Subject: Milling robot for relined sewers

Hello,

We reline main sewers, then have to reopen the house connections that the liner has covered. We need a remote-controlled robot that drives in from the manhole, finds each connection by camera and mills it open. Our depots and sister companies would take 60 a year.

It should work in lined pipes from DN 150 to DN 300; a lined DN 150 can be down to 135 mm inside. Most of our work is DN 200, so deliver it ready for that. It goes in through manhole chambers 1 m across, where it must be able to lie flat. Two people lift it, so 40 kg at most without the tether.

Runs go to 150 m. The tether then drags with up to 200 N, and we want at least 8 m/min. The van's tether brings 300 V DC, data, video and air at 7 bar, and ends in an M23 plug. The robot may draw 2,300 W.

Our milling tools have an M14 thread, weigh up to 0.75 kg and want about 2 kW at 10,000 rpm. The robot must press them on the wall with 250 N without being pushed away. It must reach every clock position and make a full turn round the pipe without stopping to unwind. The tool should stand square to the wall, with some lean for connections that enter at a slant. The operator must see the cut.

Pipes may be flooded and full of grit: IP68. If power fails, the robot must let go of the pipe, so that we can pull it back by the tether with up to 1,000 N.

Your workshop, we understand, does CNC turning and milling, sheet work, welding and 3D printing, and has suppliers for castings, forgings, gears, heat treatment, grinding, mouldings, coatings and circuit boards.

Regards,
Fleet manager, sewer renovation

## Design

**1. What the pipe and the cut demand**

- The 135 mm bore limits the hull. The rolling drum is 124 across, which leaves 5.5 a side when centred.
- With the arm flat and the tool square, its 250 N acts 457 mm ahead of the front axle, so the robot must be braced as well as heavy.
- Tether drag is 200 N. At 32 kg the weight is 314 N, and on a pipe wall sloping about 40° the wheels press with 314 / cos 40° = 410 N. The tyres need a friction of about 0.5.

**2. One hull with a folding tail**

Carriage, rolling drum, arm and cutter head follow each other along the pipe. With a rigid tail the robot is 1,072 long, too much for a 1 m chamber. Two coupled cars would shorten each piece, but the front car alone would then resist the cutter. I keep one hull and hinge only the tail. Folded up by hand, it leaves 970 mm.

**3. Two travel drives, lying lengthwise**

One 8 N·m gearmotor gives 8 / 0.06 = 133 N at a wheel of 60 mm radius, which is not enough. Each axle therefore has its own motor: 2 × 7.5 / 0.06 = 250 N. The motors are 95 long and the hull is 66 wide inside, so they lie along the pipe and drive through mitre gears. The tyres are coned to suit a 200 mm bore.

**4. Bracing by air**

A screw jack would stay jammed on the crown when power fails. Two air cushions in the lid instead lift a rail through levers of 17 to 105 mm. The force is 2 × 2,120 mm² × 0.7 MPa × 17/105 = 480 N, or about 460 N after the diaphragms' return pull. The rail rises 64; DN 200 takes about 50.

The hard case is cutting at the invert, which lifts the nose: 250 N × 0.76 m = 189 N·m about the rear axle. Against it stand the rail's front end, 460 × 0.35 = 161 N·m, and the weight, 314 × 0.23 = 72 N·m. This takes the centre of mass at an estimated 70 behind the front axle, still to be weighed. To keep it behind that axle, the tub and tail tube are stainless steel, and links, knuckle and motor housing are aluminium.

**5. Rolling the arm: 400 degrees through a hollow shaft**

A slip ring would have to carry motor phases, video and air. A loom twisting in a hollow shaft does the same for a limited turn. A dragged stop ring allows a little over 400°, so a full circle can be closed with overlap.

- Drive: 12 N·m through 17:47 teeth gives about 32 N·m, or 147 N sideways at the crown of a DN 300.
- Bearings: 250 N × 0.384 m = 96 N·m. Two 55 mm angular-contact bearings, back to back, have an effective spread of 48 mm and carry 2.0 kN each.
- The pinion shaft passes 4.5 under the front axle, so the motor can lie low in the tub. Its brake holds the roll.

**6. Lifting and tilting by screws**

Lift needs 250 N × 0.26 m = 65 N·m plus about 6 for the head's weight. A gearmotor on the pivot would need some sixteen times the 4.5 N·m of the 28 mm unit that fits. A Tr12x3 screw in the drum, pushing a 39 mm lever, gives 2π × 4.5 / 0.003 × 0.4 × 0.039 = 147 N·m at 40% efficiency. The axis is rated at 80 N·m, with peaks of 100.

Tilt needs 250 × 0.075 = 19 N·m, and about 20 with the head's weight. A sealed Tr10x2 actuator works a 28 mm crank, whose lever falls to about 18.5 at one end of travel. It then pushes with 1.1 kN and needs about 1 N·m of its motor's 1.8.

Both screws have lead angles of about 5° and 4°, so they should hold without brakes.

**7. Cutter head**

An air motor would need a much larger hose in the tether, and more drag. A frameless 300 V motor sits directly on the spindle: 1.9 N·m × 1,047 rad/s = 2.0 kW. Air at 2 bar cools its jacket and leaves beside the tool. A PTFE lip seal runs on a hardened 16 mm sleeve, because grit would score a soft one.

The knuckle behind the motor is an open fork, so that the camera looks through it at the cutter. The camera's cradle follows the arm by a parallel link.

**8. Cables, hoses and power**

At an assumed 95% efficiency the cutter takes 2,000 / 0.95 / 300 = 7.0 A through its 10 A fuse. A separate 2 A fuse feeds the 24 V converter, so the drives survive a dead cutter. The jumper to the tail crosses 6 below the fold axis. Cutter and thermistor cables are tied under one link, clear of the camera; the air hose passes along the camera's guard bar.

**9. Making 60 a year**

- Tub, drum, drum head and tail tube: stainless steel, milled or turned from solid. The tub's room is 68 deep with 10 mm corners, so that a 20 mm cutter reaches its floor.
- Arm links, knuckle and actuator body: 7075, milled or turned, then anodised. Covers, lid and camera parts: 6061.
- Side plates and small clamps: laser-cut.
- Roll gears: hobbed and case-hardened. Spindle: turned, with ground journals.
- Tyres: moulded on their hubs.
- Bushes and screw nuts: bronze.
- Bought: motors, mitre gears, bearings, seals, cushions, valve, converter, fittings and connectors.

**10. Assembly and service**

1. Travel drives, axles and bearing carriers go into the tub.
2. The nose housing is built up with the roll shaft, then bolted on; the drum follows.
3. The lift drive is built on the bench, fitted to the drum head and coupled to the drum by four M6 screws and a blind-mating plug. The head comes off there for service, once the coiled purge hose is unplugged.
4. Chin, camera, knuckle, links and tilt actuator follow, then the cutter motor.
5. Boards, tail, lid with clamp, side plates, wheels and tool finish it. The hull is filled with nitrogen and tested under water.

**11. Check against the brief**

| Target | Verdict |
|---|---|
| DN 200 | Partly: in a bore of 200 the air hose, 244 long, arches over the tail hinge about 5 under the crown; one 255 long would stand about 3 above it and rub. The sling clears the crown by about 3. A liner takes more than twice its thickness off both gaps, because the wheels also ride higher in the narrower bore: one 3 thick brings the crown from 178 above the wheels' lowest point to 171, and both hose and sling rub. Both must be led lower; to settle by how much, the bore that the buyer's liners leave is to be measured; for square entry see below |
| DN 300 | Missed by this set: the square tool reaches 201 from the roll axis, or 221 if it is 53 long, and the crown is at 217, so the 33 long one must lean back by about 11° merely to touch it; the clamp needs a riser, not yet designed; the wheels must stand 40 farther out per side, which brings the crown to 189, 12 inside the cutter's reach, if the axles bear it |
| DN 150 | Missed by this set: wheels are 146 across and head with cutter 144 high. The axles alone are 130 across, so small wheels need a flatter fastening, perhaps shorter axles. The tilt actuator also reaches about 70 from the roll axis, more than the bore's radius of 67.5, so the arm cannot turn fully there. The sling, 105 above that axis, the tail's hose and the coiled purge hose stand outside this bore too and must be led lower. The arm needs a flatter, slimmer exchange head; we ask the buyer if less than 2 kW will do there |
| 1 m chamber | Met, 970 folded |
| 40 kg | 32 kg estimated; to be weighed |
| 150 m, 200 N, 8 m/min | Motors meet it: 250 N and 9 to 10 m/min; grip on wet liner, and the voltage and air pressure left after 150 m of tether, to be tested |
| 300 V, 2,300 W | To be tested: at the limit in the rated cut if motor and inverter reach 95% together, with 2.1 kW into the cutter's circuit and 0.2 kW for the rest. The cutter's peak of 3.8 N·m would take about 4 kW at full speed, so the inverter must cap its input at 2.1 kW, which is still to be programmed; at that torque the cutter then slows to about 5,000 rpm |
| 250 N at the tool | To be tested: the bracing holds by calculation at the invert, but cuts at the sides also rely on friction. Lift needs about 71 N·m of its continuous 80, and the screw gives 147 |
| M14 tools, 0.75 kg, 2 kW at 10,000 rpm | Thread met, and 0.75 kg takes only 1.9 of the lift's 80 N·m. 2 kW at 10,000 rpm to be tested: the motor gives it for minutes at a time and at a full 300 V; a thermistor watches the winding. How long a cut it bears, and what speed the tether's voltage drop leaves, must be measured |
| Full turn | Met from DN 200 up, 400°, with the tool leaning forward where the wall is close |
| Tool square to the wall | Partly: at every lift it can stand square. In DN 200 the folded arm leaves the tip of the 33 long cutter 87 from the roll axis, and the wall lies between 92 (invert) and 108 (crown) away, so it enters square all round. A 53 long one would reach 107 and, except near the crown, enter leaning forward, by about 13° at the invert; the buyer's own tools must be measured for this. At the invert of a DN 300 the 33 long cutter leans by about 5° on these wheels; the wider ones bring the invert to 111. For slanted connections the tilt joint leaves 49° of forward lean less the lift angle, so 11° at full lift; we ask the buyer which slants occur |
| View of the cut | To be tested |
| IP68 | To be tested on each robot |
| Release and 1,000 N pull | Missed while the cutter stands inside a connection, see weak spots: the clamp vents without power, but lift and tilt stay locked; the upper fork screws see about 690 N each, which they hold: 49 MPa in an M5, against a yield of at least 210. The M23 connector's own hold at 1,000 N is to be tested |

Weak spots: the lift and tilt screws also hold when power is lost, so a cutter left inside a connection can block recovery. Their holding under vibration needs a test. For recovery, a small battery under the travel motors must work lift and tilt, only on command over the data line, and so draw the cutter out; its charge, and its life in the warm hull, are to be worked out and tested. The cutter cable bends on a 12 mm radius at the tilt joint and is a wear part. Moving cables of its 5 mm usually need about 38, so before delivery it needs a wider loop or thinner, separate cores, and then a bending test. The roll loom twists 200° either way over 220 mm; its life is to be tested as well.

**12. What the model still lacks**

The model that follows has no wheels or clamp riser for DN 300, no wheels or exchange head for DN 150, no recovery battery, no gentler bend for the cutter cable, no lower run of the tail's hose and sling for a lined DN 200 or DN 150, and none of the coiled purge hose for DN 150. The sets for DN 300 and DN 150 hold up only these sizes; the battery holds up release from a connection, the cable's bend holds up delivery, and the lower run of hose and sling holds up free passage through a lined DN 200.

design.py (build123d, millimetres) builds the pieces and their assembly, and ends with product, the parts list, where each made piece names the folder of its shop programs. Its other words: bodies: what moves as one, the first standing still; joins: how the copies of a body hold; joints: a tree, each at 0 in the pose drawn; stops: copies that meet at the end of a range; loops: pins that close a linkage; couples: gears, screws, belts and cables; followers: pushed along until they touch; rolls: how it runs on the floor; cables: drawn only; order: each copy with the way it comes from, and how far; show: about six seconds of the product at work; along: threaded on before the wire is fixed; pushed: stays until it is moved on; bends: pressed aside as the other moves; yearly: how many are made in a year; spec: the ratings, loads, sizes and flows of such a product; drives: what moves each axis; tools: tool points with their payload; harnesses: wires and cables with their ends, holds and runs, cut to length. Part 1 of 5:

FILE: design.py
"""Tethered electric sewer milling robot for lined DN 150 to DN 300, on its wheels for DN 200: carriage, roll drum, lifting arm, tilting cutter head."""

import math
from functools import cache

from build123d import *


X, Y, Z = Vector(1, 0, 0), Vector(0, 1, 0), Vector(0, 0, 1)
CUT, KEEP = Mode.SUBTRACT, Mode.INTERSECT

# Metric screws: pitch, tap drill, clearance hole, cap head, key
PITCH = {2: 0.4, 2.5: 0.45, 3: 0.5, 4: 0.7, 5: 0.8, 6: 1, 14: 2}
TAP_DRILL = {2: 1.6, 2.5: 2.05, 3: 2.5, 4: 3.3, 5: 4.2, 6: 5, 10: 9, 14: 12}
CLEAR = {2: 2.4, 2.5: 2.9, 3: 3.4, 4: 4.5, 5: 5.5, 6: 6.6}
CAP_HEAD = {2: 3.8, 2.5: 4.5, 3: 5.5, 4: 7, 5: 8.5, 6: 10}
CAP_KEY = {2: 1.5, 2.5: 2, 3: 2.5, 4: 3, 5: 4, 6: 5}
LOW_KEY = {2: 1.3, 2.5: 1.5, 3: 2, 4: 2.5, 5: 3, 6: 4}
CORD, GROOVE_W, GROOVE_H = 1.5, 2, 1.15  # static O-rings and their grooves
THIN_CORD, THIN_H = 1, 0.75  # where room is short
SEAT, JOURNAL = 0.02, 0.01  # bearing seats lie so far under size (N6) and journals over (k5)
SMALL_JOURNAL = 0.006  # the same for journals under 10
SLIDING_SEAT = 0.02  # deep-groove bearings are tight on the shaft only, and keep their clearance
BUSH_PLAY = 0.08  # off a shaft in a pressed bush, whose bore closes by 0.03
DOWEL_TIGHT, DOWEL_PLAY = 0.02, 0.03
PORT_THREAD = 3.5  # length of the M5 thread on all air fittings

ROLL, LIFT = 20, 25
ROLL_HALF, LIFT_TOP, SWIVEL_HALF, FOLD, CLAMP_SWING = 200, 38, 100, 90, 38
TILT_RANGE = [-66, 24]  # 90 degrees at every lift; farther forward the guide cap would meet the side bar

# Carriage: y runs back from the front axle
AXIS_Z, WHEEL_R, WHEELBASE = 70, 60, 300
MID_Y = WHEELBASE / 2
TUB_X, TUB_FRONT, TUB_REAR, TUB_BOTTOM, TUB_TOP = 42, -62, 362, 18, 95
ROOM_X, ROOM_FRONT, ROOM_REAR, FLOOR_Z, ROOM_R = 33, -28, 350, 27, 10
LID_FRONT, LID_TOP, LID_R, LID_SEAT = -38, 120, 54, 101
LID_SCREWS = [(x, y) for x in (-38.5, 38.5) for y in (-30, 162, 354)]
PANEL_L, PANEL_H, PANEL_T, PANEL_Z, PANEL_X = 156, 45, 3, 58.5, 39
PANEL_SCREWS = [(u, v) for u in (-37, 37) for v in (-15, 15)]
PANEL_PORTS, PANEL_SLOTS = [(-60, -8), (60, -8)], [(-15, -6), (15, -6)]
RAIL_X, RAIL_FRONT, RAIL_REAR, RAIL_R = 18, -50, 352, 58.5
TROUGH_X, TROUGH_FRONT, TROUGH_REAR, RISER_SCREWS_Y = 17.7, -35, 346, (150, 300)
CLAMP_PIVOTS, CLAMP_PIVOT_Z, CLAMP_PUSH, CLAMP_TIP = (17, 230), 112.5, (17, 1), (105, 2)
CLAMP_LEVER_X, CLAMP_LEVER_T, CLAMP_NOTCH_X = 13.3, 4, 25.5
CUSHIONS_Y = [y + CLAMP_PUSH[0] for y in CLAMP_PIVOTS]
CUSHION_L, CUSHION_W, CUSHION_H, CUSHION_Z = 130, 20, 11.7, 107
AIR_IN, EXHAUST, CUSHION_PORT, VALVE_SCREWS = (-27, 332), (-27, 314), (6, 274), [(-24, 282), (-27, 323), (-17, 337)]
KEEL_PLUG, GREASE_PLUG = (TUB_X - 1, 196, 23), (57, -73.5, 14)

# Wheels and travel drives
CARRIER_T, CARRIER_D, CARRIER_SPIGOT, CARRIER_PCR = 5.5, 52, 34, 21
BEARING_X, HUB_X, TYRE_X, WHEEL_X, AXLE_END = 33.5, 49.5, 57, 70, 65
HUB_R, TYRE_FACE_R, NOTCHES, CAP_R, CAP_T, CAP_PCR = 22, 53.5, 32, 30, 3, 17
DISC_R, DISC_T, RIM_T, TYRE_SKIN = 51.5, 3, 4.5, 3  # the steel disc inside the tyre
TRAVEL_X, MITRE_M, MITRE_Z, MITRE_NOSE = 12, 1.5, 20, 12.5
BRACKET_Y, BRACKET_T, BRACKET_TOP, BRACKET_SEAT, BRACKET_SCREW_X = 28, 8, 77, 62.5, 26.7
TOE_T, TOE_SCREWS, TOE_DOWELS, NEEDLE_Y = 7.5, [(-1, 6), (BRACKET_SCREW_X, 6)], [(-1, 16), (BRACKET_SCREW_X, 16)], 22
MOTOR_Y, MOTOR_L, ROLL_MOTOR_L, MOTOR_SHAFT_L, MOTOR_FLAT = BRACKET_Y + BRACKET_T, 95, 128, 24, 21.5
MOTOR_SCREWS = [(u, v) for u in (-6.5, 6.5) for v in (-11.25, 11.25)]  # 26 mm circle of a 32 mm gearhead
LOOM_TUBE, DECK_TIES = (-12, 75.5), [(-12, 118), (4, 205), (-1, 232)]
LOOM_SLOTS, LOOM_SLOT_L, LOOM_SLOT_W = [(y, 15.5) for y in (-4, 4)], 30, 2.2
DECK_T, STANDOFF, BOARD_T, BOARD_W, BOARD_L = 3, 4, 1.6, 58, 90
BOARDS_Y, BOARD_Z = (89, 211), BRACKET_TOP + DECK_T + STANDOFF
BOARD_HOLES = [(x, y) for x in (-25, 25) for y in (-24, 24)]
MODULE, MODULE_H, PAD_T = (2, 0), 7.5, 2.5  # the inverter's power module, which squeezes its heat pad by 0.6
CONVERTER, CONVERTER_SCREWS, EARTH_STUDS = (13, 208), [(-13, -24), (13, 24)], [(24, 325), (22, 142)]
DECK_POST, CAPACITOR, CAPACITOR_SCREWS = (10, 173), (19, 207), [(0, -30.5), (0, 30.5)]

# Roll joint
NOSE_L, DRUM_R, DRUM_REAR, DRUM_SEAM, DRUM_FACE = 30, 62, -92.5, -150, -182
DRUM_BORE_R, DRUM_WALL, SPIGOT_Y, HEAD_FLOOR = 47, 5, -144, -170
ROLL_TEETH, PINION_TEETH, PINION = 47, 17, (-15.5, 42)  # module 1, 32 between centres
GEAR_Y, GEAR_W, GEAR_STEP, GEAR_FLOOR = -54.8, 11, LID_FRONT - 4, -36.8
STOP_R, STOP_HALF, LUG_HALF, LUG_H = 22, 101, 12, 3.3
STOP_ROOM, LUG_ROOM = 2 * STOP_R + 2, 12
NOSE_SCREWS = [(-33, 35), (33, 35), (-36, -35), (36, -35)]  # about the roll axis
DRUM_PCR, ROLL_KEY = 21.5, 5.8
COUPLING_SCREWS = [(x, z) for z in (32, -32) for x in (-42.3, 42.3)]
COUPLING_SEAT, SHELF_Y, SHELF_Z = -168, -154, 39.5
CABLE_GLAND, AIR_OUT, AIR_BARB_X, AIR_DRILL_Y = (28.5, -10), (50, -23), 30, -176
CAMERA_GLAND, DRUM_EARTH, PURGE_BARB, PURGE_Z = (-27, 23), (22, 22), (-10, 29.3), 45.5
CONNECTOR_D, CONNECTOR_EARS, CONNECTOR_PCR = 21, (90, 330), 18  # the head's plug, on the roll axis
SPARE_PORTS, COIL_FRONT, COIL_REAR = [(-3, 54), (-28, 46)], (-8, -174, SHELF_Z), (27, -128, 54)
COIL_WAY = X.rotate(Axis.Z, 25)
CHIN_X, CHIN_TOP, CHIN_BEND, CHIN_SEAM = 41, -36, -265, -236
BOSS_X, BOSS_FRONT, BOSS_BOTTOM = 18, -231, -45
CHIN_SCREWS, CHIN_SEAT, CHIN_DOWELS = [(-9.5, -226), (9.5, -226)], -52, [(-29, -45), (29, -45)]
CHIN_LID_Y, CHIN_LID_W, CHIN_LID_L = -256, 52, 42
CHIN_LID_SCREWS = [(x, CHIN_LID_Y + y) for x in (-20.5, 20.5) for y in (-15, 15)]

# Lift joint and arm
PIVOT_Y, PIVOT_Z, ARM = -197, 9, 185
LINK_T, LINK_H, LINK_REAR_X, LINK_FRONT_X, PIVOT_R, EYE_R = 15, 22, 39, 25, 14.5, 17
CRANK_FROM, CRANK_TO, PIVOT_HEX, EYE_HEX = 93, 106, 15, 12
REAR_TIE, FRONT_TIE, TIE_GROOVE_W, TIE_GROOVE_H = 4 - CRANK_TO, -128, 14, 1
TILT_LOOP = [(18, -158, -6), (0, -162, 28), (-19, -160, 6)]  # the cables' way between camera and knuckle
LEVER, LEAD, LIFT_TEETH, GEAR_BORE = 39, 3, 30, 8.06
LEVER_HEX, LEVER_HALF, PRONG_X, PRONG_T, SLIDE_W = 20, 7.3, 9.2, 4.3, 12
SCREW_Z, LIFT_MOTOR, LIFT_MOTOR_L = PIVOT_Z - LEVER, (-24, -12), 61
LIFT_GEAR_Y, LIFT_GEAR_W, PLATE_Y, PLATE_T = -99, 8, -108, 8
THRUST_Y, LIFT_MOTOR_Y, LIFT_MOTOR_PCR, NUT_ROOM = (-112, -122), -112, 10.5, -221
POSTS, POST_SPIGOT = [(-22, -35), (22, -35), (-41, 5)], 2
HEAD_BOARD = [(-40, 12), (18, 12), (18, -24), (34, -24), (34, -2), (42, -2), (42, 15), (28, 34), (-28, 34), (-40, 19)]
HEAD_BOARD_HOLES, HEAD_BOARD_Y = [(-35, 16.5), (37.5, 3), (22.5, -19.5)], PLATE_Y - PLATE_T - STANDOFF

# Cutter head, about the tilt axis
SPINDLE_Y, HEAD_X, HEAD_BACK, CASE_BOTTOM, CASE_TOP = -75, 38, -45, -47, 1
HEAD_PLAN = [(5.5, -34), (36, -21), (HEAD_X, -18), (HEAD_X, 30)]  # one half, about the spindle
COVER_SCREWS = [(0, -30.4), (-33.5, -16.5), (33.5, -16.5), (-33.5, 22), (33.5, 22)]
COVER_TOP, COVER_BOTTOM, COVER_SEAT, COLLAR_Z, COLLAR_TOP, COLLAR_R, COLLAR_PCR = 11.5, -56.5, 3.5, 14, 24.5, 21.5, 17.6
STATOR_R, STATOR_BOTTOM, STATOR_L, ROTOR_D, ROTOR_L, SPRING_ROOM = 27, -44, 41, 34, 38, 1.5
NOSE_BEARINGS_Z, TAIL_BEARING_Z, DOME_SCREW_X, TOOL_STUD = (2, 10), -53, 17, 17.5
SLEEVE_D, SLEEVE_L = 16, 7  # under the spindle seal, whose lip faces the water
ADAPTER_Z, CUTTER_Z, SEGMENTS, SEGMENT_W, CUTTER_TURN = 33.5, 45.5, 6, 6.3, 18
FLANGE_X, FLANGE_FRONT, FLANGE_BACK, FLANGE_TOP, FLANGE_BOTTOM = 32, -41, -32, 13, -56
SIDE_SCREW_Y, SIDE_SCREWS_Z, SIDE_SEAT = -37, (8, -10, -29), 34.2
PLATE_SCREWS = [(x, z) for x in (-27, 27) for z in (-6, -26)]
GUIDE_CAP = (-38.5, -46)
FLANGE_SCREWS, FLANGE_SEAT = [(-8, 8), (8, 8), (-24, -40), (24, -40)], -36.5
EAR_X, EAR_R, KNUCKLE_END, TILT_BUSH_L = 12.8, 13, 24.8, 10
HEAD_AIR, AIR_RISER_Y = (21, -20), -50
HEAD_GLAND, GLAND_PAD_Y, TERMINAL_FLOOR, MOTOR_PLUG = (3, -22), -22, -29, (0, -8)

# Tilt actuator under the far link; its places count from its rear eye
ANCHOR, ACTUATOR_X, TILT_ARM, TILT_LEAD = (5, -31), -52.5, 28, 2
TILT_MIDDLE = math.radians(LIFT + sum(TILT_RANGE) / 2)
TILT_CRANK = (-TILT_ARM * math.sin(TILT_MIDDLE), -TILT_ARM * math.cos(TILT_MIDDLE))
EYE_T, LUG_X, CRANK_R = 8.4, 48, 7
TUBE_R, TUBE_FROM, TUBE_TO, TUBE_THREAD, TUBE_PITCH = 13, 21, 112.5, 23, 0.75
TILT_MOTOR_AT, TILT_MOTOR_L, TILT_BEARING_AT, TILT_THREAD = 91.5, 64, 96.5, (112.5, 159)
GUIDE_FROM, GUIDE_TO, ROD_L, ROD_THREAD, ACTUATOR_SOCKET = 153, 161.5, 57.5, 13, (12, 0, 15)

# Camera cradle, about its hinge on the chin
HINGE_Y, HINGE_Z, CRANK, LOWER_LINK_X = -268, -22, (-30, 4), -37.5
LOWER_LINK = math.hypot(PIVOT_Y - HINGE_Y, PIVOT_Z - HINGE_Z)
CRADLE_FAR, CRADLE_FRONT, CRADLE_BOTTOM, CRADLE_TOP = -33, -88, -13.5, -5.5
BAR_X, BAR_OUT, BAR_FRONT, BAR_SEAM, BAR_REAR, BAR_BOTTOM, BAR_TOP = 44, 56, -99, -66, 40, -13.5, 13
BAR_SCREWS, CLAMP_SCREWS, WIPER_SCREWS = [(-70, -9.5), (-20, -9.5)], [(y, 4) for y in (-41, -15, 11)], [(x, -6.5) for x in (-23, 0, 23)]
TYPE_PLATE, BAR_PLUG = (-83, 2), (30, -3)
BAR_NOTCHES = [(BAR_FRONT, BAR_TOP), (BAR_FRONT, BAR_BOTTOM), (BAR_SEAM, BAR_TOP), (BAR_REAR, BAR_BOTTOM)]
CORNER_SCREWS = [(y + (2.8 if y == BAR_FRONT else -2.8), z - math.copysign(2.8, z)) for y, z in BAR_NOTCHES]
CRADLE_TIE = (-22, -17)
CAMERA, CAMERA_R, CAMERA_X, CHEEK_X, CHEEK_T = (-56, 21.5), 26, 18, 18.3, 6
CHEEK_SCREWS_Y, BEZEL_Y, BEZEL_HALF, LAMP_Z = (-65, -47), -18, 16, 10
CHEEK_GROOVE_H = 1.5
WINDOW_Y, WINDOW_X, WINDOW_Z, LED_TOP, SWIVEL_SCREW = -22, 8.5, 4.8, -11.6, 4.1
BARREL_SLOT, BARREL_SCREWS, BARREL_PCR = 100, (60, 128), 21.5
BEZEL_SCREWS = [(x, z) for x in (-15.2, 15.2) for z in (-7, 7)]
LAMP_BOARD = [(10, -13.5), (12, -11.5), (12, 11.5), (10, 13.5), (-10, 13.5), (-12, 11.5), (-12, -11.5), (-10, -13.5)]
LAMP_BOARD_Y, LAMP_BOARD_HOLES = -8, [(-8, -11.2), (8, 11.2)]

# Tail
FOLD_Y, FOLD_Z, FORK_X, STOP_Y, JUMPER_Z = 412, 88, 26, 400, 82
FORK_SCREWS, FORK_SEAT = [(-16, 36), (16, 36), (-34, 68), (34, 68)], 391
TAIL_Z, TAIL_R, BLOCK_Y, TAIL_FRONT, TAIL_SEAM, TAIL_END = 81, 59, 450, 462, 509, 565
TAIL_BORE_R, TAIL_PCR, TAIL_PORT = 48, 53.5, (55, 476)
SLING_X, SLING_Y, SLING_WAY, TONGUE_TOP = 19.4, 442, Y.rotate(Axis.X, 45), 126
FORK_TOP, FORK_PLUGS = FOLD_Z + 36, [(-34, 378), (34, 378)]
FUSE_AT, FUSE_H = 28, 24


# ---- Sketches and features that many pieces share

def around(radius, count, start=0):
    return [(radius * math.cos(a), radius * math.sin(a)) for k in range(count) for a in [math.radians(start + k * 360 / count)]]


def on_x(x, spots):
    return [(x, y, z) for y, z in spots]


def on_y(y, spots, z0=0):
    return [(x, y, z0 + z) for x, z in spots]


def on_z(z, spots, y0=0):
    return [(x, y0 + y, z) for x, y in spots]


def across(y):
    """The plane at y, drawn in x and z; it faces forward."""
    return Plane.XZ.offset(-y)


def facing(point, way, toward=None):
    """A place whose z points along way and whose x points toward."""
    return Plane(point, x_dir=toward or (Y if abs(way.X) > 0.9 else X), z_dir=way).location


def both_sides(half):
    return [*half, *((-p[0], *p[1:]) for p in reversed(half))]


def outline(plane, corners):
    """A sketch through corners (u, v) or (u, v, radius)."""
    points = [c[:2] for c in corners]
    if sum(a[0] * b[1] - b[0] * a[1] for a, b in zip(points, points[1:] + points[:1])) < 0:
        points.reverse()
    with BuildSketch(plane) as sketch:
        Polygon(*points, align=None)
        for u, v, radius in (c for c in corners if len(c) == 3):
            fillet(sketch.vertices().sort_by_distance((u, v, 0))[0], radius)
    return sketch.sketch


def window(plane, u0, u1, v0, v1, radius):
    with BuildSketch(plane) as sketch:
        with Locations(((u0 + u1) / 2, (v0 + v1) / 2)):
            RectangleRounded(abs(u1 - u0), abs(v1 - v0), radius)
    return sketch.sketch


def slot(plane, length, width):
    with BuildSketch(plane) as sketch:
        SlotOverall(length, width)
    return sketch.sketch


def hexagon(plane, flats):
    with BuildSketch(plane) as sketch:
        RegularPolygon(flats / 2, 6, major_radius=False)
    return sketch.sketch


def half_section(*corners):
    """Corners (radius, z) of a turned piece."""
    return outline(Plane.XZ, corners)


def half_section_y(*corners):
    """Corners (radius, y) of a piece that is turned about y, and that axis."""
    return outline(Plane.XY, corners), Axis.Y


def teeth(plane, module, count, backlash=0.08):
    """An involute gear of 20 degrees, one tooth on +x."""
    pressure, pitch = math.radians(20), module * count / 2
    base, root, tip = pitch * math.cos(pressure), pitch - 1.25 * module, pitch + module
    involute = lambda angle: math.tan(angle) - angle
    half = lambda r: math.pi / 2 / count - backlash / 2 / pitch + involute(pressure) - involute(math.acos(min(base / r, 1)))
    spot = lambda r, k, side: (r * math.cos(2 * math.pi * k / count + side * half(r)), r * math.sin(2 * math.pi * k / count + side * half(r)))
    foot = max(base, root)
    with BuildSketch(plane) as sketch:
        with BuildLine():
            for k in range(count):
                for side in (-1, 1):
                    ThreePointArc(*(spot(r, k, side) for r in (foot, (foot + tip) / 2, tip)))
                    if foot > root:
                        Line(spot(root, k, side), spot(foot, k, side))
                ThreePointArc(spot(tip, k, -1), spot(tip, k, 0), spot(tip, k, 1))
                Line(spot(root, k, 1), spot(root, k + 1, -1))
        make_face()
    return sketch.sketch


def block(x0, x1, y0, y1, z0, z1, mode=Mode.ADD):
    with Locations(((x0 + x1) / 2, (y0 + y1) / 2, (z0 + z1) / 2)):
        Box(abs(x1 - x0), abs(y1 - y0), abs(z1 - z0), mode=mode)


def rods(points, way, d, length, mode=Mode.ADD):
    with Locations(*(facing(p, way) for p in points)):
        Cylinder(d / 2, length, align=(Align.CENTER, Align.CENTER, Align.MIN), mode=mode)


def bores(points, way, d, depth):
    rods(points, way, d, depth, CUT)


def cones(points, way, d0, d1, depth):
    with Locations(*(facing(p, way) for p in points)):
        Cone(d0 / 2, d1 / 2, depth, align=(Align.CENTER, Align.CENTER, Align.MIN), mode=CUT)


def seats(points, way, d, depth):
    """Bores with a lead-in."""
    bores(points, way, d, depth)
    cones(points, way, d + 0.8, d, 0.4)


def drills(points, way, d, depth):
    bores(points, way, d, depth)
    cones([Vector(p) + way * depth for p in points], way, d, 0, 0.3 * d)


def taps(points, way, m, depth):
    """Blind threads, drilled two pitches deeper."""
    drills(points, way, TAP_DRILL[m], depth + 2 * (m - TAP_DRILL[m]))
    bores(points, way, m, depth)


def countersinks(points, way, m, depth):
    bores(points, way, CLEAR[m], depth)
    cones(points, way, 2.24 * m, m, 0.62 * m)


def counterbores(points, way, m, depth, above, d=None):
    """Holes for cap screws whose heads bear at the points."""
    bores(points, way, CLEAR[m], depth)
    bores(points, -way, d or CAP_HEAD[m] + (1 if m > 3 else 0.5), above)


def ring_groove(radius, at):
    """Corners of an O-ring groove in a spigot, in rising order."""
    return (radius, at), (radius - GROOVE_H, at), (radius - GROOVE_H, at + GROOVE_W), (radius, at + GROOVE_W)


def lid_seal_line(grow):
    x, r = ROOM_X + 1.8 + grow, ROOM_R + 1.8 + grow
    return window(Plane.XY.offset(TUB_TOP), -x, x, ROOM_FRONT + ROOM_X - x, ROOM_REAR - ROOM_X + x, r)


def nose_seal_line(grow):
    """Round the roll gear's pocket and its pinion."""
    big, small, a, b = 38.5 + grow, 13.5 + grow, Vector(0, AXIS_Z), Vector(*PINION)
    way, spread = (b - a).normalized(), math.degrees(math.acos((big - small) / (b - a).length))
    left, right = way.rotate(Axis.Z, spread), way.rotate(Axis.Z, -spread)
    with BuildSketch(across(TUB_FRONT)) as sketch:
        with BuildLine():
            ThreePointArc(a + left * big, a - way * big, a + right * big)
            Line(a + right * big, b + right * small)
            ThreePointArc(b + right * small, b + way * small, b + left * small)
            Line(b + left * small, a + left * big)
        make_face()
    return sketch.sketch


def heat_pad(grow=0):
    """Where the inverter's power module gives its heat to the lid."""
    return window(Plane((MODULE[0], BOARDS_Y[1] + MODULE[1], TUB_TOP)), -9 - grow, 9 + grow, -18 - grow, 18 + grow, 2 + grow)


def chin_lid_line(grow):
    x, y = CHIN_LID_W / 2 + grow, CHIN_LID_L / 2 + grow
    return window(Plane((0, CHIN_LID_Y, CHIN_TOP)), -x, x, -y, y, 6 + grow)


def terminal_line(grow):
    """Round the knuckle's terminal pocket."""
    return window(across(FLANGE_FRONT), -11 - grow, 11 + grow, HEAD_GLAND[1] - 8 - grow, MOTOR_PLUG[1] + 7 + grow, 4 + grow)


def stop_lug(plane):
    """A sector about +x, for the roll's end stop."""
    with BuildSketch(plane) as sketch:
        Circle(STOP_R)
        Circle(17.4, mode=CUT)
        Polygon((0, 0), *around(30, 1, -LUG_HALF), *around(30, 1, LUG_HALF), align=None, mode=KEEP)
    return sketch.sketch


def lens_line(y, grow=0):
    """Round the opening that the camera looks through."""
    return window(across(y), -WINDOW_X - grow, WINDOW_X + grow, -WINDOW_Z - grow, WINDOW_Z + grow, 3.2 + grow)


def camera_line(grow):
    """Round the camera's room."""
    return window(across(BEZEL_Y), -12.7 - grow, 12.7 + grow, -14 - grow, 14 + grow, 3.2 + grow)


def roof(y):
    """The section of the lid."""
    with BuildSketch(across(y)) as sketch:
        with Locations((0, AXIS_Z)):
            Circle(LID_R)
        with Locations((0, (TUB_TOP + LID_TOP) / 2)):
            Rectangle(2 * TUB_X, LID_TOP - TUB_TOP, mode=KEEP)
    return sketch.sketch


ENDS = [Pos(0, 0, 0), Pos(0, WHEELBASE, 0) * Rot(0, 0, 180)]
CORNERS = [end * facing((0, 0, WHEEL_R), way, Z) for end in ENDS for way in (X, -X)]
PANELS = [facing((s * PANEL_X, MID_Y, PANEL_Z), X * s, Y * s) for s in (1, -1)]
CONNECTOR_SCREWS = [around(CONNECTOR_PCR, 1, angle)[0] for angle in CONNECTOR_EARS]


# ---- Carriage

def make_tub():
    with BuildPart() as tub:
        section = both_sides([(TUB_X - 4, TUB_BOTTOM), (TUB_X - 1, TUB_BOTTOM + 3), (TUB_X - 1, 25), (TUB_X, 25), (TUB_X, TUB_TOP)])
        extrude(outline(across(TUB_REAR), section), TUB_REAR - TUB_FRONT)
        extrude(roof(LID_FRONT), LID_FRONT - TUB_FRONT)
        # Sealed room, with a trough under the roll motor
        extrude(window(Plane.XY.offset(FLOOR_Z), -ROOM_X, ROOM_X, ROOM_FRONT, ROOM_REAR, ROOM_R), TUB_TOP, mode=CUT)
        extrude(window(Plane.XY.offset(FLOOR_Z), PINION[0] - 10, PINION[0] + 10, MOTOR_Y - 4, MOTOR_Y + ROLL_MOTOR_L + 8, 9.5), -2, mode=CUT)
        taps(on_z(TUB_TOP, LID_SCREWS), -Z, 4, 8)
        taps([(end * Pos(s * BRACKET_SCREW_X, BRACKET_Y + BRACKET_T / 2, FLOOR_Z)).position for end in ENDS for s in (-1, 1)], -Z, 4, 5.6)
        taps([(end * Pos(*spot, FLOOR_Z)).position for end in ENDS for spot in TOE_SCREWS], -Z, 4, 5.6)
        drills([(end * Pos(*spot, FLOOR_Z)).position for end in ENDS for spot in TOE_DOWELS], -Z, 4 - DOWEL_TIGHT, 6)
        taps(on_z(FLOOR_Z, [DECK_POST]), -Z, 3, 5.8)
        taps([KEEL_PLUG], -X, 3, 5)
        taps([(CONVERTER[0] + x, CONVERTER[1] + y, FLOOR_Z) for x, y in CONVERTER_SCREWS], -Z, 3, 5.6)
        taps(on_z(FLOOR_Z, EARTH_STUDS), -Z, 4, 5.6)
        for corner in CORNERS:
            flank = Plane(corner * Pos(0, 0, TUB_X))
            seats([flank.origin], -flank.z_dir, CARRIER_SPIGOT, TUB_X - ROOM_X)
            taps([flank.from_local_coords(p) for p in around(CARRIER_PCR, 3)], -flank.z_dir, 3, 5.5)
        for panel in map(Plane, PANELS):
            extrude(window(panel, -PANEL_L / 2, PANEL_L / 2, -PANEL_H / 2, PANEL_H / 2, 5.5), TUB_X - PANEL_X, mode=CUT)
            taps([panel.from_local_coords(p) for p in PANEL_SCREWS], -panel.z_dir, 3, 3.8)
            bores([panel.from_local_coords(p) for p in PANEL_PORTS], -panel.z_dir, 8, PANEL_X - ROOM_X)  # M8x1 fill and vent ports
        # Pocket of the roll gears; the rear roll bearing pilots in it
        bores([(0, TUB_FRONT, AXIS_Z)], Y, 72, GEAR_STEP - TUB_FRONT)
        stop_room = slot(Plane((0, GEAR_STEP, AXIS_Z - LUG_ROOM / 2), Z, Y), STOP_ROOM + LUG_ROOM, STOP_ROOM)
        extrude(stop_room, GEAR_FLOOR - GEAR_STEP, mode=CUT)  # the stop ring's room stays below the lid's seat
        bores(on_y(TUB_FRONT, [PINION]), Y, 22, GEAR_FLOOR - TUB_FRONT)
        seats([(0, GEAR_FLOOR, AXIS_Z)], Y, 28, 14)
        seats(on_y(GEAR_FLOOR, [PINION]), Y, 16, 14)
        extrude(stop_lug(Plane((0, GEAR_FLOOR, AXIS_Z), -Z, -Y)), LUG_H)
        extrude(nose_seal_line(GROOVE_W / 2) - nose_seal_line(-GROOVE_W / 2), GROOVE_H, dir=Y, mode=CUT)
        taps(on_y(TUB_FRONT, NOSE_SCREWS, AXIS_Z), Y, 5, 10)
        taps(on_y(TUB_REAR, FORK_SCREWS), -Y, 5, 7.5)
        bores([(0, TUB_REAR, JUMPER_Z)], -Y, 12, 14)  # M12x1.5 gland
    return tub.part


def make_lid():
    with BuildPart() as lid:
        extrude(roof(TUB_REAR), TUB_REAR - LID_FRONT - 0.2)
        for x, y in LID_SCREWS:
            extrude(slot(Plane((x + math.copysign(4, x), y, LID_SEAT)), 17, 9), LID_TOP, mode=CUT)
        bores(on_z(LID_SEAT, LID_SCREWS), -Z, CLEAR[4], LID_SEAT - TUB_TOP)
        # Headroom for the boards, seal groove, the clamp's trough with its drain and pivots, and the air ways with their seal seats
        extrude(window(Plane.XY.offset(TUB_TOP), -31, 31, 20, 268, 8) - heat_pad(1), 9, mode=CUT)
        extrude(lid_seal_line(GROOVE_W / 2) - lid_seal_line(-GROOVE_W / 2), GROOVE_H, dir=Z, mode=CUT)
        extrude(window(Plane.XY.offset(CUSHION_Z), -TROUGH_X, TROUGH_X, TROUGH_FRONT, TROUGH_REAR, 5.2), LID_TOP, mode=CUT)
        block(-11, 11, TROUGH_REAR, TUB_REAR, CUSHION_Z, LID_TOP, CUT)
        for s in (-1, 1):
            for y in CLAMP_PIVOTS:
                extrude(window(Plane.XY.offset(CLAMP_PIVOT_Z - 3.5), s * CLAMP_NOTCH_X, s * 2 * TUB_X, y - 6.5, y + 6.5, 3.2), LID_TOP, mode=CUT)
            bores([(0, y, CLAMP_PIVOT_Z) for y in CLAMP_PIVOTS], X * s, 6 - DOWEL_TIGHT, CLAMP_NOTCH_X)
        bores(on_z(TUB_TOP, [CUSHION_PORT]), Z, 7, CUSHION_Z - TUB_TOP)
        bores(on_z(CUSHION_Z, [AIR_IN, EXHAUST]), Z, 13, LID_TOP)
        taps(on_z(CUSHION_Z, [AIR_IN, EXHAUST]), -Z, 5, 4.5)
        bores(on_z(TUB_TOP, [AIR_IN, EXHAUST]), Z, 3, CUSHION_Z - TUB_TOP)
        bores(on_z(TUB_TOP, [AIR_IN, EXHAUST]), Z, 7.2, THIN_H)
        taps(on_z(TUB_TOP, VALVE_SCREWS), Z, 3, 7)
    return lid.part


def make_clamp_rail():
    """Rises 64, which is 14 past the crown of a DN 200 pipe; risers for larger pipes screw on to it and are left out"""
    (front, rear), z = (y + CLAMP_TIP[0] for y in CLAMP_PIVOTS), CLAMP_PIVOT_Z + CLAMP_TIP[1]
    with BuildPart() as rail:
        rods([(0, RAIL_FRONT, AXIS_Z)], Y, 2 * RAIL_R, RAIL_REAR - RAIL_FRONT)
        extrude(window(Plane.XY.offset(LID_TOP), -RAIL_X, RAIL_X, RAIL_FRONT, RAIL_REAR, 6), 10, mode=KEEP)
        # Room for the push bar, lugs for the levers and threads for a riser
        extrude(window(Plane.XY.offset(LID_TOP), -CLAMP_LEVER_X, CLAMP_LEVER_X, TROUGH_FRONT, front - 6, 3.2), 2.2, mode=CUT)
        extrude(window(Plane.XY.offset(LID_TOP), -CLAMP_LEVER_X, CLAMP_LEVER_X, front + 6, rear - 12, 3.2), 2.2, mode=CUT)
        for s in (-1, 1):
            block(s * 3.5, s * 9.8, front - 6, front + 6, z - 5.5, LID_TOP)
        block(0.2 - CLAMP_LEVER_X, CLAMP_LEVER_X - 0.2, rear - 6, rear + 6, z - 5.5, LID_TOP)
        bores([(-RAIL_X, y, z) for y in (front, rear)], X, 6 + DOWEL_PLAY, 2 * RAIL_X)
        bores([(0, y, LID_TOP) for y in RISER_SCREWS_Y], Z, 5, 10)
    return rail.part


def make_clamp_lever():
    """Along x from its pivot; four of them turn the cushions' short stroke into the rail's long one"""
    with BuildPart() as lever:
        extrude(slot(Plane((CLAMP_TIP[0] / 2, CLAMP_PUSH[1], 0)), CLAMP_TIP[0] + 12, 12), CLAMP_LEVER_T)
        bores(on_z(0, [(0, 0), CLAMP_PUSH]), Z, 6 + DOWEL_PLAY, CLAMP_LEVER_T)
        bores(on_z(0, [CLAMP_TIP]), Z, 6 - DOWEL_TIGHT, CLAMP_LEVER_T)
    return lever.part


def make_push_bar():
    """A channel over both cushions, with a trunnion for each lever"""
    x, bottom, seat = CLAMP_LEVER_X - 0.2, CUSHION_Z + 0.5, CUSHION_Z + CUSHION_H
    front, rear, lug = CUSHIONS_Y[0] - CUSHION_L / 2 + 1, CUSHIONS_Y[1] + CUSHION_L / 2, CLAMP_PIVOTS[0] + CLAMP_TIP[0]
    reach = CLAMP_LEVER_X + CLAMP_LEVER_T - 0.3
    with BuildPart() as bar:
        block(-x, x, front, rear, bottom, seat + 3)
        rods([(-reach, y, CLAMP_PIVOT_Z + CLAMP_PUSH[1]) for y in CUSHIONS_Y], X, 5.94, 2 * reach)
        block(-CUSHION_W / 2 - 0.2, CUSHION_W / 2 + 0.2, front, rear, bottom, seat, CUT)
        block(-x, x, lug - 9, lug + 9, bottom + 3.5, seat + 3, CUT)
    return bar.part


def make_side_plate():
    with BuildPart() as plate:
        with BuildSketch():
            RectangleRounded(PANEL_L - 0.6, PANEL_H - 0.6, 5.5)
            with Locations(*PANEL_PORTS):
                Circle(11, mode=CUT)
            with Locations(*PANEL_SLOTS):
                SlotOverall(26, 13, rotation=90, mode=CUT)
        extrude(amount=PANEL_T)
        countersinks(on_z(PANEL_T, PANEL_SCREWS), -Z, 3, PANEL_T)
    return plate.part


AXLE_KEYS = ((57.5, 12), (-57.5, 12), (29, 8))


def make_axle():
    """Along z; the mitre gear and the far bearing stop on its thick middle"""
    shoulder, r = TRAVEL_X + MITRE_NOSE, (12 + JOURNAL) / 2
    with BuildPart() as axle:
        revolve(half_section((0, -AXLE_END), (5.5, -AXLE_END), (r, 1 - AXLE_END), (r, -BEARING_X), (7.5, -BEARING_X), (7.5, shoulder), (r, shoulder),
                             (r, AXLE_END - 1), (5.5, AXLE_END), (0, AXLE_END)))
        for z, length in AXLE_KEYS:
            extrude(slot(Plane((3.8, 0, z), Z, X), length, 4), 4, mode=CUT)
        for s in (-1, 1):
            taps([(0, 0, s * AXLE_END)], Z * -s, 5, 10)
    return axle.part


def make_bearing_carrier():
    r, seat = CARRIER_SPIGOT / 2 - 0.02, BEARING_X - TUB_X
    with BuildPart() as carrier:
        revolve(half_section((14.4, seat), (r - 0.5, seat), (r, seat + 1), *ring_groove(r, -5), (r, 0), (CARRIER_D / 2, 0), (CARRIER_D / 2, CARRIER_T - 0.5),
                             (CARRIER_D / 2 - 0.5, CARRIER_T), (12.4, CARRIER_T), (12, CARRIER_T - 0.6), (12, 0.5), (10.5, 0.5), (10.5, seat + 8),
                             (14 + SLIDING_SEAT / 2, seat + 8), (14 + SLIDING_SEAT / 2, seat + 0.4)))
        countersinks(on_z(CARRIER_T, around(CARRIER_PCR, 3)), -Z, 3, CARRIER_T)
    return carrier.part


DISC_BACK = TYRE_X - WHEEL_X
BOND_LINE = [(DISC_R, DISC_BACK), (DISC_R, -TYRE_SKIN), (DISC_R - RIM_T, -TYRE_SKIN), (DISC_R - RIM_T, DISC_BACK + DISC_T), (HUB_R, DISC_BACK + DISC_T), (HUB_R, 0)]


def make_wheel_hub():
    """z = 0 is the wheel's outer face, for hub, tyre and cap."""
    back, end = HUB_X - WHEEL_X, AXLE_END - WHEEL_X
    with BuildPart() as hub:
        revolve(half_section((6.5, back), (24.5, back), (25, back + 0.5), (25, DISC_BACK), *BOND_LINE, (12.4, 0), (12, -0.4), (12, end - 0.3),
                             (6.02, end - 0.3), (6.02, back + 0.5)))
        block(0, 8, -2, 2, back, 0, CUT)  # keyway
        taps(on_z(0, around(CAP_PCR, 3)), -Z, 4, 9)
    return hub.part


def make_tyre():
    """The set for DN 200; those for other pipe sizes are left out"""
    with BuildPart() as tyre:
        revolve(half_section(*BOND_LINE, (TYRE_FACE_R, 0), (WHEEL_R, DISC_BACK + 4.5), (WHEEL_R, DISC_BACK + 1), (WHEEL_R - 1, DISC_BACK)))
        with PolarLocations(TYRE_FACE_R + 4, NOTCHES, 180 / NOTCHES):
            Box(10, 1.8, 40, mode=CUT)
    return tyre.part


def make_wheel_cap():
    end = AXLE_END - WHEEL_X
    with BuildPart() as cap:
        revolve(half_section((2.75, end), (11.5, end), (11.97, end + 0.5), (11.97, 0), (CAP_R, 0), (CAP_R, CAP_T - 0.8), (CAP_R - 0.8, CAP_T), (10, CAP_T), (9, CAP_T - 1),
                             (9, end + 2.4), (2.75, end + 2.4)))
        countersinks(on_z(CAP_T, around(CAP_PCR, 3)), -Z, 4, CAP_T)
        bores(on_z(CAP_T, around(CAP_PCR, 3, 60)), -Z, 7, 2)  # for a pin spanner
    return cap.part


def make_motor_bracket():
    """A dowelled angle: it carries a travel motor and its gear's needle bearing, and at the front the roll motor and the loom tube"""
    x, hump = ROOM_X - 0.1, LOOM_TUBE[0]
    with BuildPart() as bracket:
        extrude(outline(across(MOTOR_Y), [(-x, FLOOR_Z, 1), (x, FLOOR_Z, 1), (x, BRACKET_TOP), (hump + 10, BRACKET_TOP, 3.5), (hump + 10, 85.5, 4), (-x, 85.5)]), BRACKET_T)
        extrude(outline(across(BRACKET_Y), [(-6, FLOOR_Z), (x, FLOOR_Z, 1), (x, FLOOR_Z + TOE_T), (-6, FLOOR_Z + TOE_T)]), BRACKET_Y - 1)
        bores(on_z(FLOOR_Z, TOE_SCREWS), Z, CLEAR[4], TOE_T)
        bores(on_z(FLOOR_Z, TOE_DOWELS), Z, 4 + DOWEL_PLAY, TOE_T)
        rods([(TRAVEL_X, NEEDLE_Y, WHEEL_R)], Y, 20, BRACKET_Y - NEEDLE_Y)
        seats([(TRAVEL_X, NEEDLE_Y, WHEEL_R)], Y, 16, BRACKET_Y - NEEDLE_Y)
        for u, v in ((TRAVEL_X, WHEEL_R), PINION):
            seats([(u, MOTOR_Y, v)], -Y, 16, BRACKET_T)
            bores([(u + a, MOTOR_Y, v + b) for a, b in MOTOR_SCREWS], -Y, CLEAR[3], BRACKET_T)
        seats(on_y(MOTOR_Y, [LOOM_TUBE]), -Y, 14, BRACKET_T)
        for s in (-1, 1):
            extrude(window(across(MOTOR_Y), s * (BRACKET_SCREW_X - 5.2), s * 45, BRACKET_SEAT, 95, 1.6), BRACKET_T, mode=CUT)
            bores([(s * BRACKET_SCREW_X, BRACKET_Y + BRACKET_T / 2, FLOOR_Z)], Z, CLEAR[4], 40)
        taps([(TRAVEL_X, BRACKET_Y + BRACKET_T / 2, BRACKET_TOP)], -Z, 3, 6)
    return bracket.part


def make_loom_tube():
    """Snaps into the front bracket and keeps the twisting loom off the axle"""
    with BuildPart() as tube:
        revolve(half_section((5.9, -1.5), (8, -1.5), (8, 0), (6.95, 0), (6.95, BRACKET_T + 0.2), (7.3, BRACKET_T + 0.2), (7.3, BRACKET_T + 0.7), (6.8, BRACKET_T + 3),
                             (6.8, 46), (5.9, 46), (5.5, 45.6), (5.5, -1.1)))
        for centre in on_x(0, LOOM_SLOTS):
            extrude(slot(Plane(centre, Z, X), LOOM_SLOT_L, LOOM_SLOT_W), 8, both=True, mode=CUT)  # so that the barb can spring in
    return tube.part


def make_board_carrier():
    """Lies on the two motor brackets and a post, and holds the power module against the lid's heat pad"""
    with BuildPart() as deck:
        with BuildSketch():
            RectangleRounded(2 * ROOM_X - 2, WHEELBASE - 2 * BRACKET_Y, 3)
            RectangleRounded(50, 36, 6, mode=CUT)
            with Locations(*((s * (LOOM_TUBE[0] - 8), -s * (MID_Y - BRACKET_Y)) for s in (-1, 1))):
                RectangleRounded(44, 56, 6, mode=CUT)
            with Locations(*((s * TRAVEL_X, -s * (MID_Y - BRACKET_Y - BRACKET_T / 2)) for s in (-1, 1))):
                Circle(CLEAR[3] / 2, mode=CUT)
        extrude(amount=DECK_T)
        bores([(x + s * 4.5, y - MID_Y, 0) for x, y in DECK_TIES for s in (-1, 1)], Z, 3.4, DECK_T)
        bosses = [(x, y + centre - MID_Y) for centre in BOARDS_Y for x, y in BOARD_HOLES]
        rods(on_z(DECK_T, bosses), Z, 6, STANDOFF)
        bores(on_z(0, bosses), Z, 3, DECK_T + STANDOFF)
        bores([(CAPACITOR[0] + x, CAPACITOR[1] + y - MID_Y, 0) for x, y in CAPACITOR_SCREWS], Z, 3, DECK_T)
        countersinks(on_z(DECK_T, [DECK_POST], -MID_Y), -Z, 3, DECK_T)
    return deck.part


def carriage_board(pegs=()):
    """The bare controller or inverter board, with holes for its plugs' pegs"""
    with BuildPart() as board:
        with BuildSketch():
            Rectangle(BOARD_W, BOARD_L)
            with Locations(*BOARD_HOLES):
                Circle(1.6, mode=CUT)
        extrude(amount=BOARD_T)
        if pegs:
            bores(on_z(0, pegs), Z, 3, BOARD_T)
    return board.part


def make_controller_board():
    return carriage_board()


def make_inverter_board():
    return carriage_board([(19.35, 40.3), (14.65, 40.3), (0, 40.3), (0, -40.3), (17, -40.3)])


# ---- Roll joint: the nose housing and the roll shaft lie about y, at their places along the robot

def make_nose_housing():
    front, seat = TUB_FRONT - NOSE_L, (72 - SEAT) / 2
    with BuildPart() as nose:
        revolve(*half_section_y((38, front), (DRUM_R - 0.8, front), (DRUM_R, front + 0.8), (DRUM_R, front + 16), (55, TUB_FRONT), (36.4, TUB_FRONT), (seat, TUB_FRONT - 0.4),
                               (seat, TUB_FRONT - 7), (34, TUB_FRONT - 7), (34, front + 14), (seat, front + 14), (seat, front + 5), (37.5, front + 5), (37.5, front + 0.8)))
        counterbores(on_y(TUB_FRONT - 17, NOSE_SCREWS), Y, 5, 17, NOSE_L)
        bores([GREASE_PLUG], X, 8, 6)
        bores([GREASE_PLUG], -X, 4, 7)
        bores([GREASE_PLUG], -X, TAP_DRILL[4], 28)  # to the room between the bearings
    return nose.part


def make_roll_shaft():
    """Hollow, for the loom"""
    end, face, r = GEAR_FLOOR - 0.3, DRUM_REAR - DRUM_WALL, (55 + JOURNAL) / 2
    with BuildPart() as shaft:
        revolve(*half_section_y((11.5, face), (13.5, face), (13.98, face + 0.5), (13.98, DRUM_REAR), (29.5, DRUM_REAR), (30, DRUM_REAR + 0.8), (30, -87), (r, -87), (r, -62.5),
                               (27, -62), (24.2, -62), (24.2, -60), (25, -60), (25, GEAR_Y - 0.7), (24.3, GEAR_Y), (15.02, GEAR_Y), (15.02, GEAR_Y + GEAR_W),
                               (14.95, GEAR_Y + GEAR_W + 0.2), (14.95, end - 0.5), (14.5, end), (11.5, end), (10.5, end - 1), (10.5, face + 1)))
        extrude(slot(Plane((0, GEAR_Y + ROLL_KEY, 12.8), Y, Z), 10, 4), 4, mode=CUT)
        taps(on_y(DRUM_REAR, around(DRUM_PCR, 6)), Y, 5, 9)
        revolve(*half_section_y((26, DRUM_REAR), (26 + GROOVE_W, DRUM_REAR), (26 + GROOVE_W, DRUM_REAR + GROOVE_H), (26, DRUM_REAR + GROOVE_H)), mode=CUT)
    return shaft.part


def make_roll_nut():
    """M50x1"""
    with BuildPart() as nut:
        revolve(half_section((25, 0), (30, 0), (30.5, 0.5), (30.5, 4.5), (30, 5), (25, 5)))
        drills(on_z(5, around(27.8, 4)), -Z, 2.5, 3)
    return nut.part


def make_roll_gear():
    with BuildPart() as gear:
        extrude(teeth(Plane.XY, 1, ROLL_TEETH), GEAR_W)
        seats([(0, 0, 0)], Z, 30, GEAR_W)
        block(-17, 0, -2, 2, 0, GEAR_W, CUT)
        extrude(stop_lug(Plane.XY.offset(GEAR_W)), LUG_H)
    return gear.part


PINION_W, PINION_L, PINION_PIN = 13, 80.5, 74.5


def make_pinion_shaft():
    """Passes under the front axle; its socket is pinned on the roll motor's shaft"""
    with BuildPart() as shaft:
        extrude(teeth(Plane.XY, 1, PINION_TEETH), PINION_W)
        revolve(half_section((0, PINION_W), (6 - BUSH_PLAY / 2, PINION_W), (6 - BUSH_PLAY / 2, PINION_L - 0.5), (5.5, PINION_L), (0, PINION_L)))
        drills([(0, 0, PINION_L)], -Z, 8, 16)
        bores([(-7, 0, PINION_PIN)], X, 3, 14)
    return shaft.part


def make_pinion_bush():
    with BuildPart() as bush:
        revolve(half_section((6.4, -4.2), (9, -4.2), (9, 0), (8.02, 0), (8.02, 8.2), (7.6, 9), (6, 9), (6, -3.8)))
    return bush.part


def make_stop_ring():
    """Dragged by a lug on the roll gear until it meets a lug in the tub"""
    edge = STOP_HALF + LUG_HALF
    with BuildPart() as ring:
        with BuildSketch():
            Circle(STOP_R)
            Polygon((0, 0), *around(60, 1, -edge), (60, -60), (60, 60), *around(60, 1, edge), align=None, mode=CUT)
            Circle(16.5)
            Circle(15, mode=CUT)
        extrude(amount=2 * LUG_H)
    return ring.part

def make_drum():
    floor = DRUM_REAR - DRUM_WALL
    with BuildPart() as drum:
        revolve(*half_section_y((14.4, DRUM_REAR), (DRUM_R - 0.8, DRUM_REAR), (DRUM_R, DRUM_REAR - 0.8), (DRUM_R, DRUM_SEAM + 0.4), (DRUM_R - 0.4, DRUM_SEAM),
                               (DRUM_BORE_R + 0.5, DRUM_SEAM), (DRUM_BORE_R, DRUM_SEAM + 1), (DRUM_BORE_R, floor), (14, floor), (14, DRUM_REAR - 0.4)))
        countersinks(on_y(floor, around(DRUM_PCR, 6)), Y, 5, DRUM_WALL)
        taps(on_y(DRUM_SEAM, COUPLING_SCREWS), Y, 6, 10)
        extrude(slot(Plane(Vector(COIL_REAR) - Y * 15, Y, Z), 42, 12), 10, mode=CUT)
        taps([COIL_REAR], -Z, 5, 7.5)
        drills([(COIL_REAR[0], DRUM_REAR, PURGE_Z)], -Y, 4, DRUM_REAR - COIL_REAR[1])  # purge air to the gap before the roll seal
        bores(on_y(floor, CONNECTOR_SCREWS), Y, 3, DRUM_WALL)
    return drum.part


def make_drum_head():
    """The exchangeable head's base: it closes the drum and carries the lift drive."""
    r = DRUM_BORE_R - 0.03
    with BuildPart() as head:
        revolve(*half_section_y((0, DRUM_FACE), (DRUM_R - 1, DRUM_FACE), (DRUM_R, DRUM_FACE + 1), (DRUM_R, DRUM_SEAM - 0.4), (DRUM_R - 0.4, DRUM_SEAM), (r, DRUM_SEAM),
                               *ring_groove(r, DRUM_SEAM + 2), (r, SPIGOT_Y - 0.8), (r - 0.5, SPIGOT_Y), (0, SPIGOT_Y)))
        # Boss round the lift lever
        extrude(window(across(DRUM_FACE), -BOSS_X, BOSS_X, BOSS_BOTTOM, 31, 5), 34)
        extrude(window(across(DRUM_FACE), -BOSS_X, BOSS_X, BOSS_BOTTOM, -2, 5), DRUM_FACE - BOSS_FRONT)
        block(-DRUM_R, DRUM_R, DRUM_FACE, SHELF_Y, SHELF_Z, DRUM_R, CUT)
        for x, z in COUPLING_SCREWS[:2]:
            extrude(window(across(COUPLING_SEAT), x - math.copysign(7, x), 2 * x, z - 7, 2 * z, 7), 20, mode=CUT)
        counterbores(on_y(COUPLING_SEAT, COUPLING_SCREWS), Y, 6, DRUM_SEAM - COUPLING_SEAT, COUPLING_SEAT - DRUM_FACE)
        # Rooms for the wiring, the motor's end, the lever and the nut
        extrude(outline(across(SPIGOT_Y), both_sides([(35.8, -29, 7.5), (35.8, 33, 12)])), SPIGOT_Y - HEAD_FLOOR, mode=CUT)
        bores(on_y(SPIGOT_Y, [LIFT_MOTOR]), -Y, 30, SPIGOT_Y - HEAD_FLOOR + 4.5)
        extrude(window(across(HEAD_FLOOR), -7.5, 7.5, -20, 28.5, 5.5), 42.5, mode=CUT)
        extrude(window(across(SPIGOT_Y), -14.5, 14.5, -42, -5.5, 7.5), SPIGOT_Y - NUT_ROOM, mode=CUT)
        bores([(0, NUT_ROOM, SCREW_Z)], -Y, 10, 8)
        bores([(BOSS_X, PIVOT_Y, PIVOT_Z)], -X, 24, 2 * BOSS_X)
        taps(on_y(SPIGOT_Y, POSTS), -Y, 4, 11.5)
        bores(on_y(SPIGOT_Y, POSTS), -Y, 6, POST_SPIGOT + 0.3)
        taps(on_z(BOSS_BOTTOM, CHIN_SCREWS), Z, 5, 11)
        drills(on_y(DRUM_FACE, CHIN_DOWELS), Y, 6 - DOWEL_TIGHT, 9)
        taps(on_y(HEAD_FLOOR, [DRUM_EARTH]), -Y, 3, 5)
        # Glands and air ports
        bores(on_y(DRUM_FACE, [CABLE_GLAND]), Y, 14, HEAD_FLOOR - DRUM_FACE)
        bores(on_y(DRUM_FACE, [CAMERA_GLAND]), Y, 12, HEAD_FLOOR - DRUM_FACE)
        drills([(DRUM_R, AIR_DRILL_Y, AIR_OUT[1])], -X, 4.2, DRUM_R - AIR_BARB_X + 1)
        bores([(DRUM_R, AIR_DRILL_Y, AIR_OUT[1])], -X, 5, 10.5)
        bores(on_y(DRUM_FACE, [AIR_OUT]), Y, 5, PORT_THREAD + 0.3)
        bores(on_y(DRUM_FACE, [AIR_OUT]), Y, 4.2, AIR_DRILL_Y - DRUM_FACE - 0.5)
        bores([(AIR_BARB_X, HEAD_FLOOR, AIR_OUT[1])], -Y, 5, PORT_THREAD + 0.3)
        bores([(AIR_BARB_X, HEAD_FLOOR, AIR_OUT[1])], -Y, 4.2, HEAD_FLOOR - AIR_DRILL_Y - 0.5)
        bores(on_y(SHELF_Y, SPARE_PORTS), Y, 5, DRUM_SEAM - SHELF_Y)  # ports for other heads, left blind
        taps([COIL_FRONT], -Z, 5, 6.5)
        bores(on_y(HEAD_FLOOR, [PURGE_BARB]), -Y, 5, PORT_THREAD + 0.3)
        bores(on_y(HEAD_FLOOR, [PURGE_BARB]), -Y, 4.2, HEAD_FLOOR - COIL_FRONT[1] + 2)
    return head.part


def make_chin():
    """The skid under the arm: the drum's curve, run out into a round nose."""
    with BuildSketch(across(CHIN_BEND)) as section:
        Circle(DRUM_R)
        with Locations((0, CHIN_TOP)):
            Rectangle(2 * CHIN_X, DRUM_R, align=(Align.CENTER, Align.MAX), mode=KEEP)
        fillet(section.vertices().group_by(Axis.Y)[-1], 3)
        fillet(section.vertices().group_by(Axis.Y)[0], 10)
    half = split(section.sketch, Plane.YZ)
    path = Pos(0, CHIN_SEAM - CHIN_BEND, 0) * Wire([edge for edge in offset(section.sketch, 1.8).edges() if edge.center().Z < CHIN_TOP - 3])
    seam = sweep(Plane(path @ 0, z_dir=path % 0) * Circle(2), path)
    with BuildPart() as chin:
        extrude(section.sketch, DRUM_FACE - CHIN_BEND, dir=Y)
        revolve(half, Axis((0, CHIN_BEND, 0), -Z), 180)
        add(seam, mode=CUT)
        extrude(chin_lid_line(1.15), -3, mode=CUT)
        # Seat on the drum head's boss and a lightening pocket
        extrude(window(Plane.XY.offset(BOSS_BOTTOM), -BOSS_X - 1.5, BOSS_X + 1.5, BOSS_FRONT - 1.5, 0, 3.5), 20, mode=CUT)
        extrude(window(Plane((0, CHIN_LID_Y, CHIN_TOP)), -16, 16, -15, 16, 6), -14, mode=CUT)
        counterbores(on_z(CHIN_SEAT, CHIN_SCREWS), Z, 5, BOSS_BOTTOM - CHIN_SEAT, 15)
        taps(on_z(CHIN_TOP - 3, CHIN_LID_SCREWS), -Z, 3, 6)
        drills(on_y(DRUM_FACE, CHIN_DOWELS), -Y, 6 + DOWEL_PLAY, 9)
    return chin.part


def make_chin_lid():
    """z = 0 is its top; its lug is the camera cradle's hinge."""
    y, z = HINGE_Y - CHIN_LID_Y, HINGE_Z - CHIN_TOP
    with BuildPart() as lid:
        extrude(window(Plane.XY, -CHIN_LID_W / 2, CHIN_LID_W / 2, -CHIN_LID_L / 2, CHIN_LID_L / 2, 6), -3)
        block(-8, 8, y - 5.5, y + 5.5, 0, z + 5.5)
        bores([(-8, y, z)], X, 6 - DOWEL_TIGHT, 16)
        countersinks(on_z(0, CHIN_LID_SCREWS, -CHIN_LID_Y), -Z, 3, 3)
    return lid.part
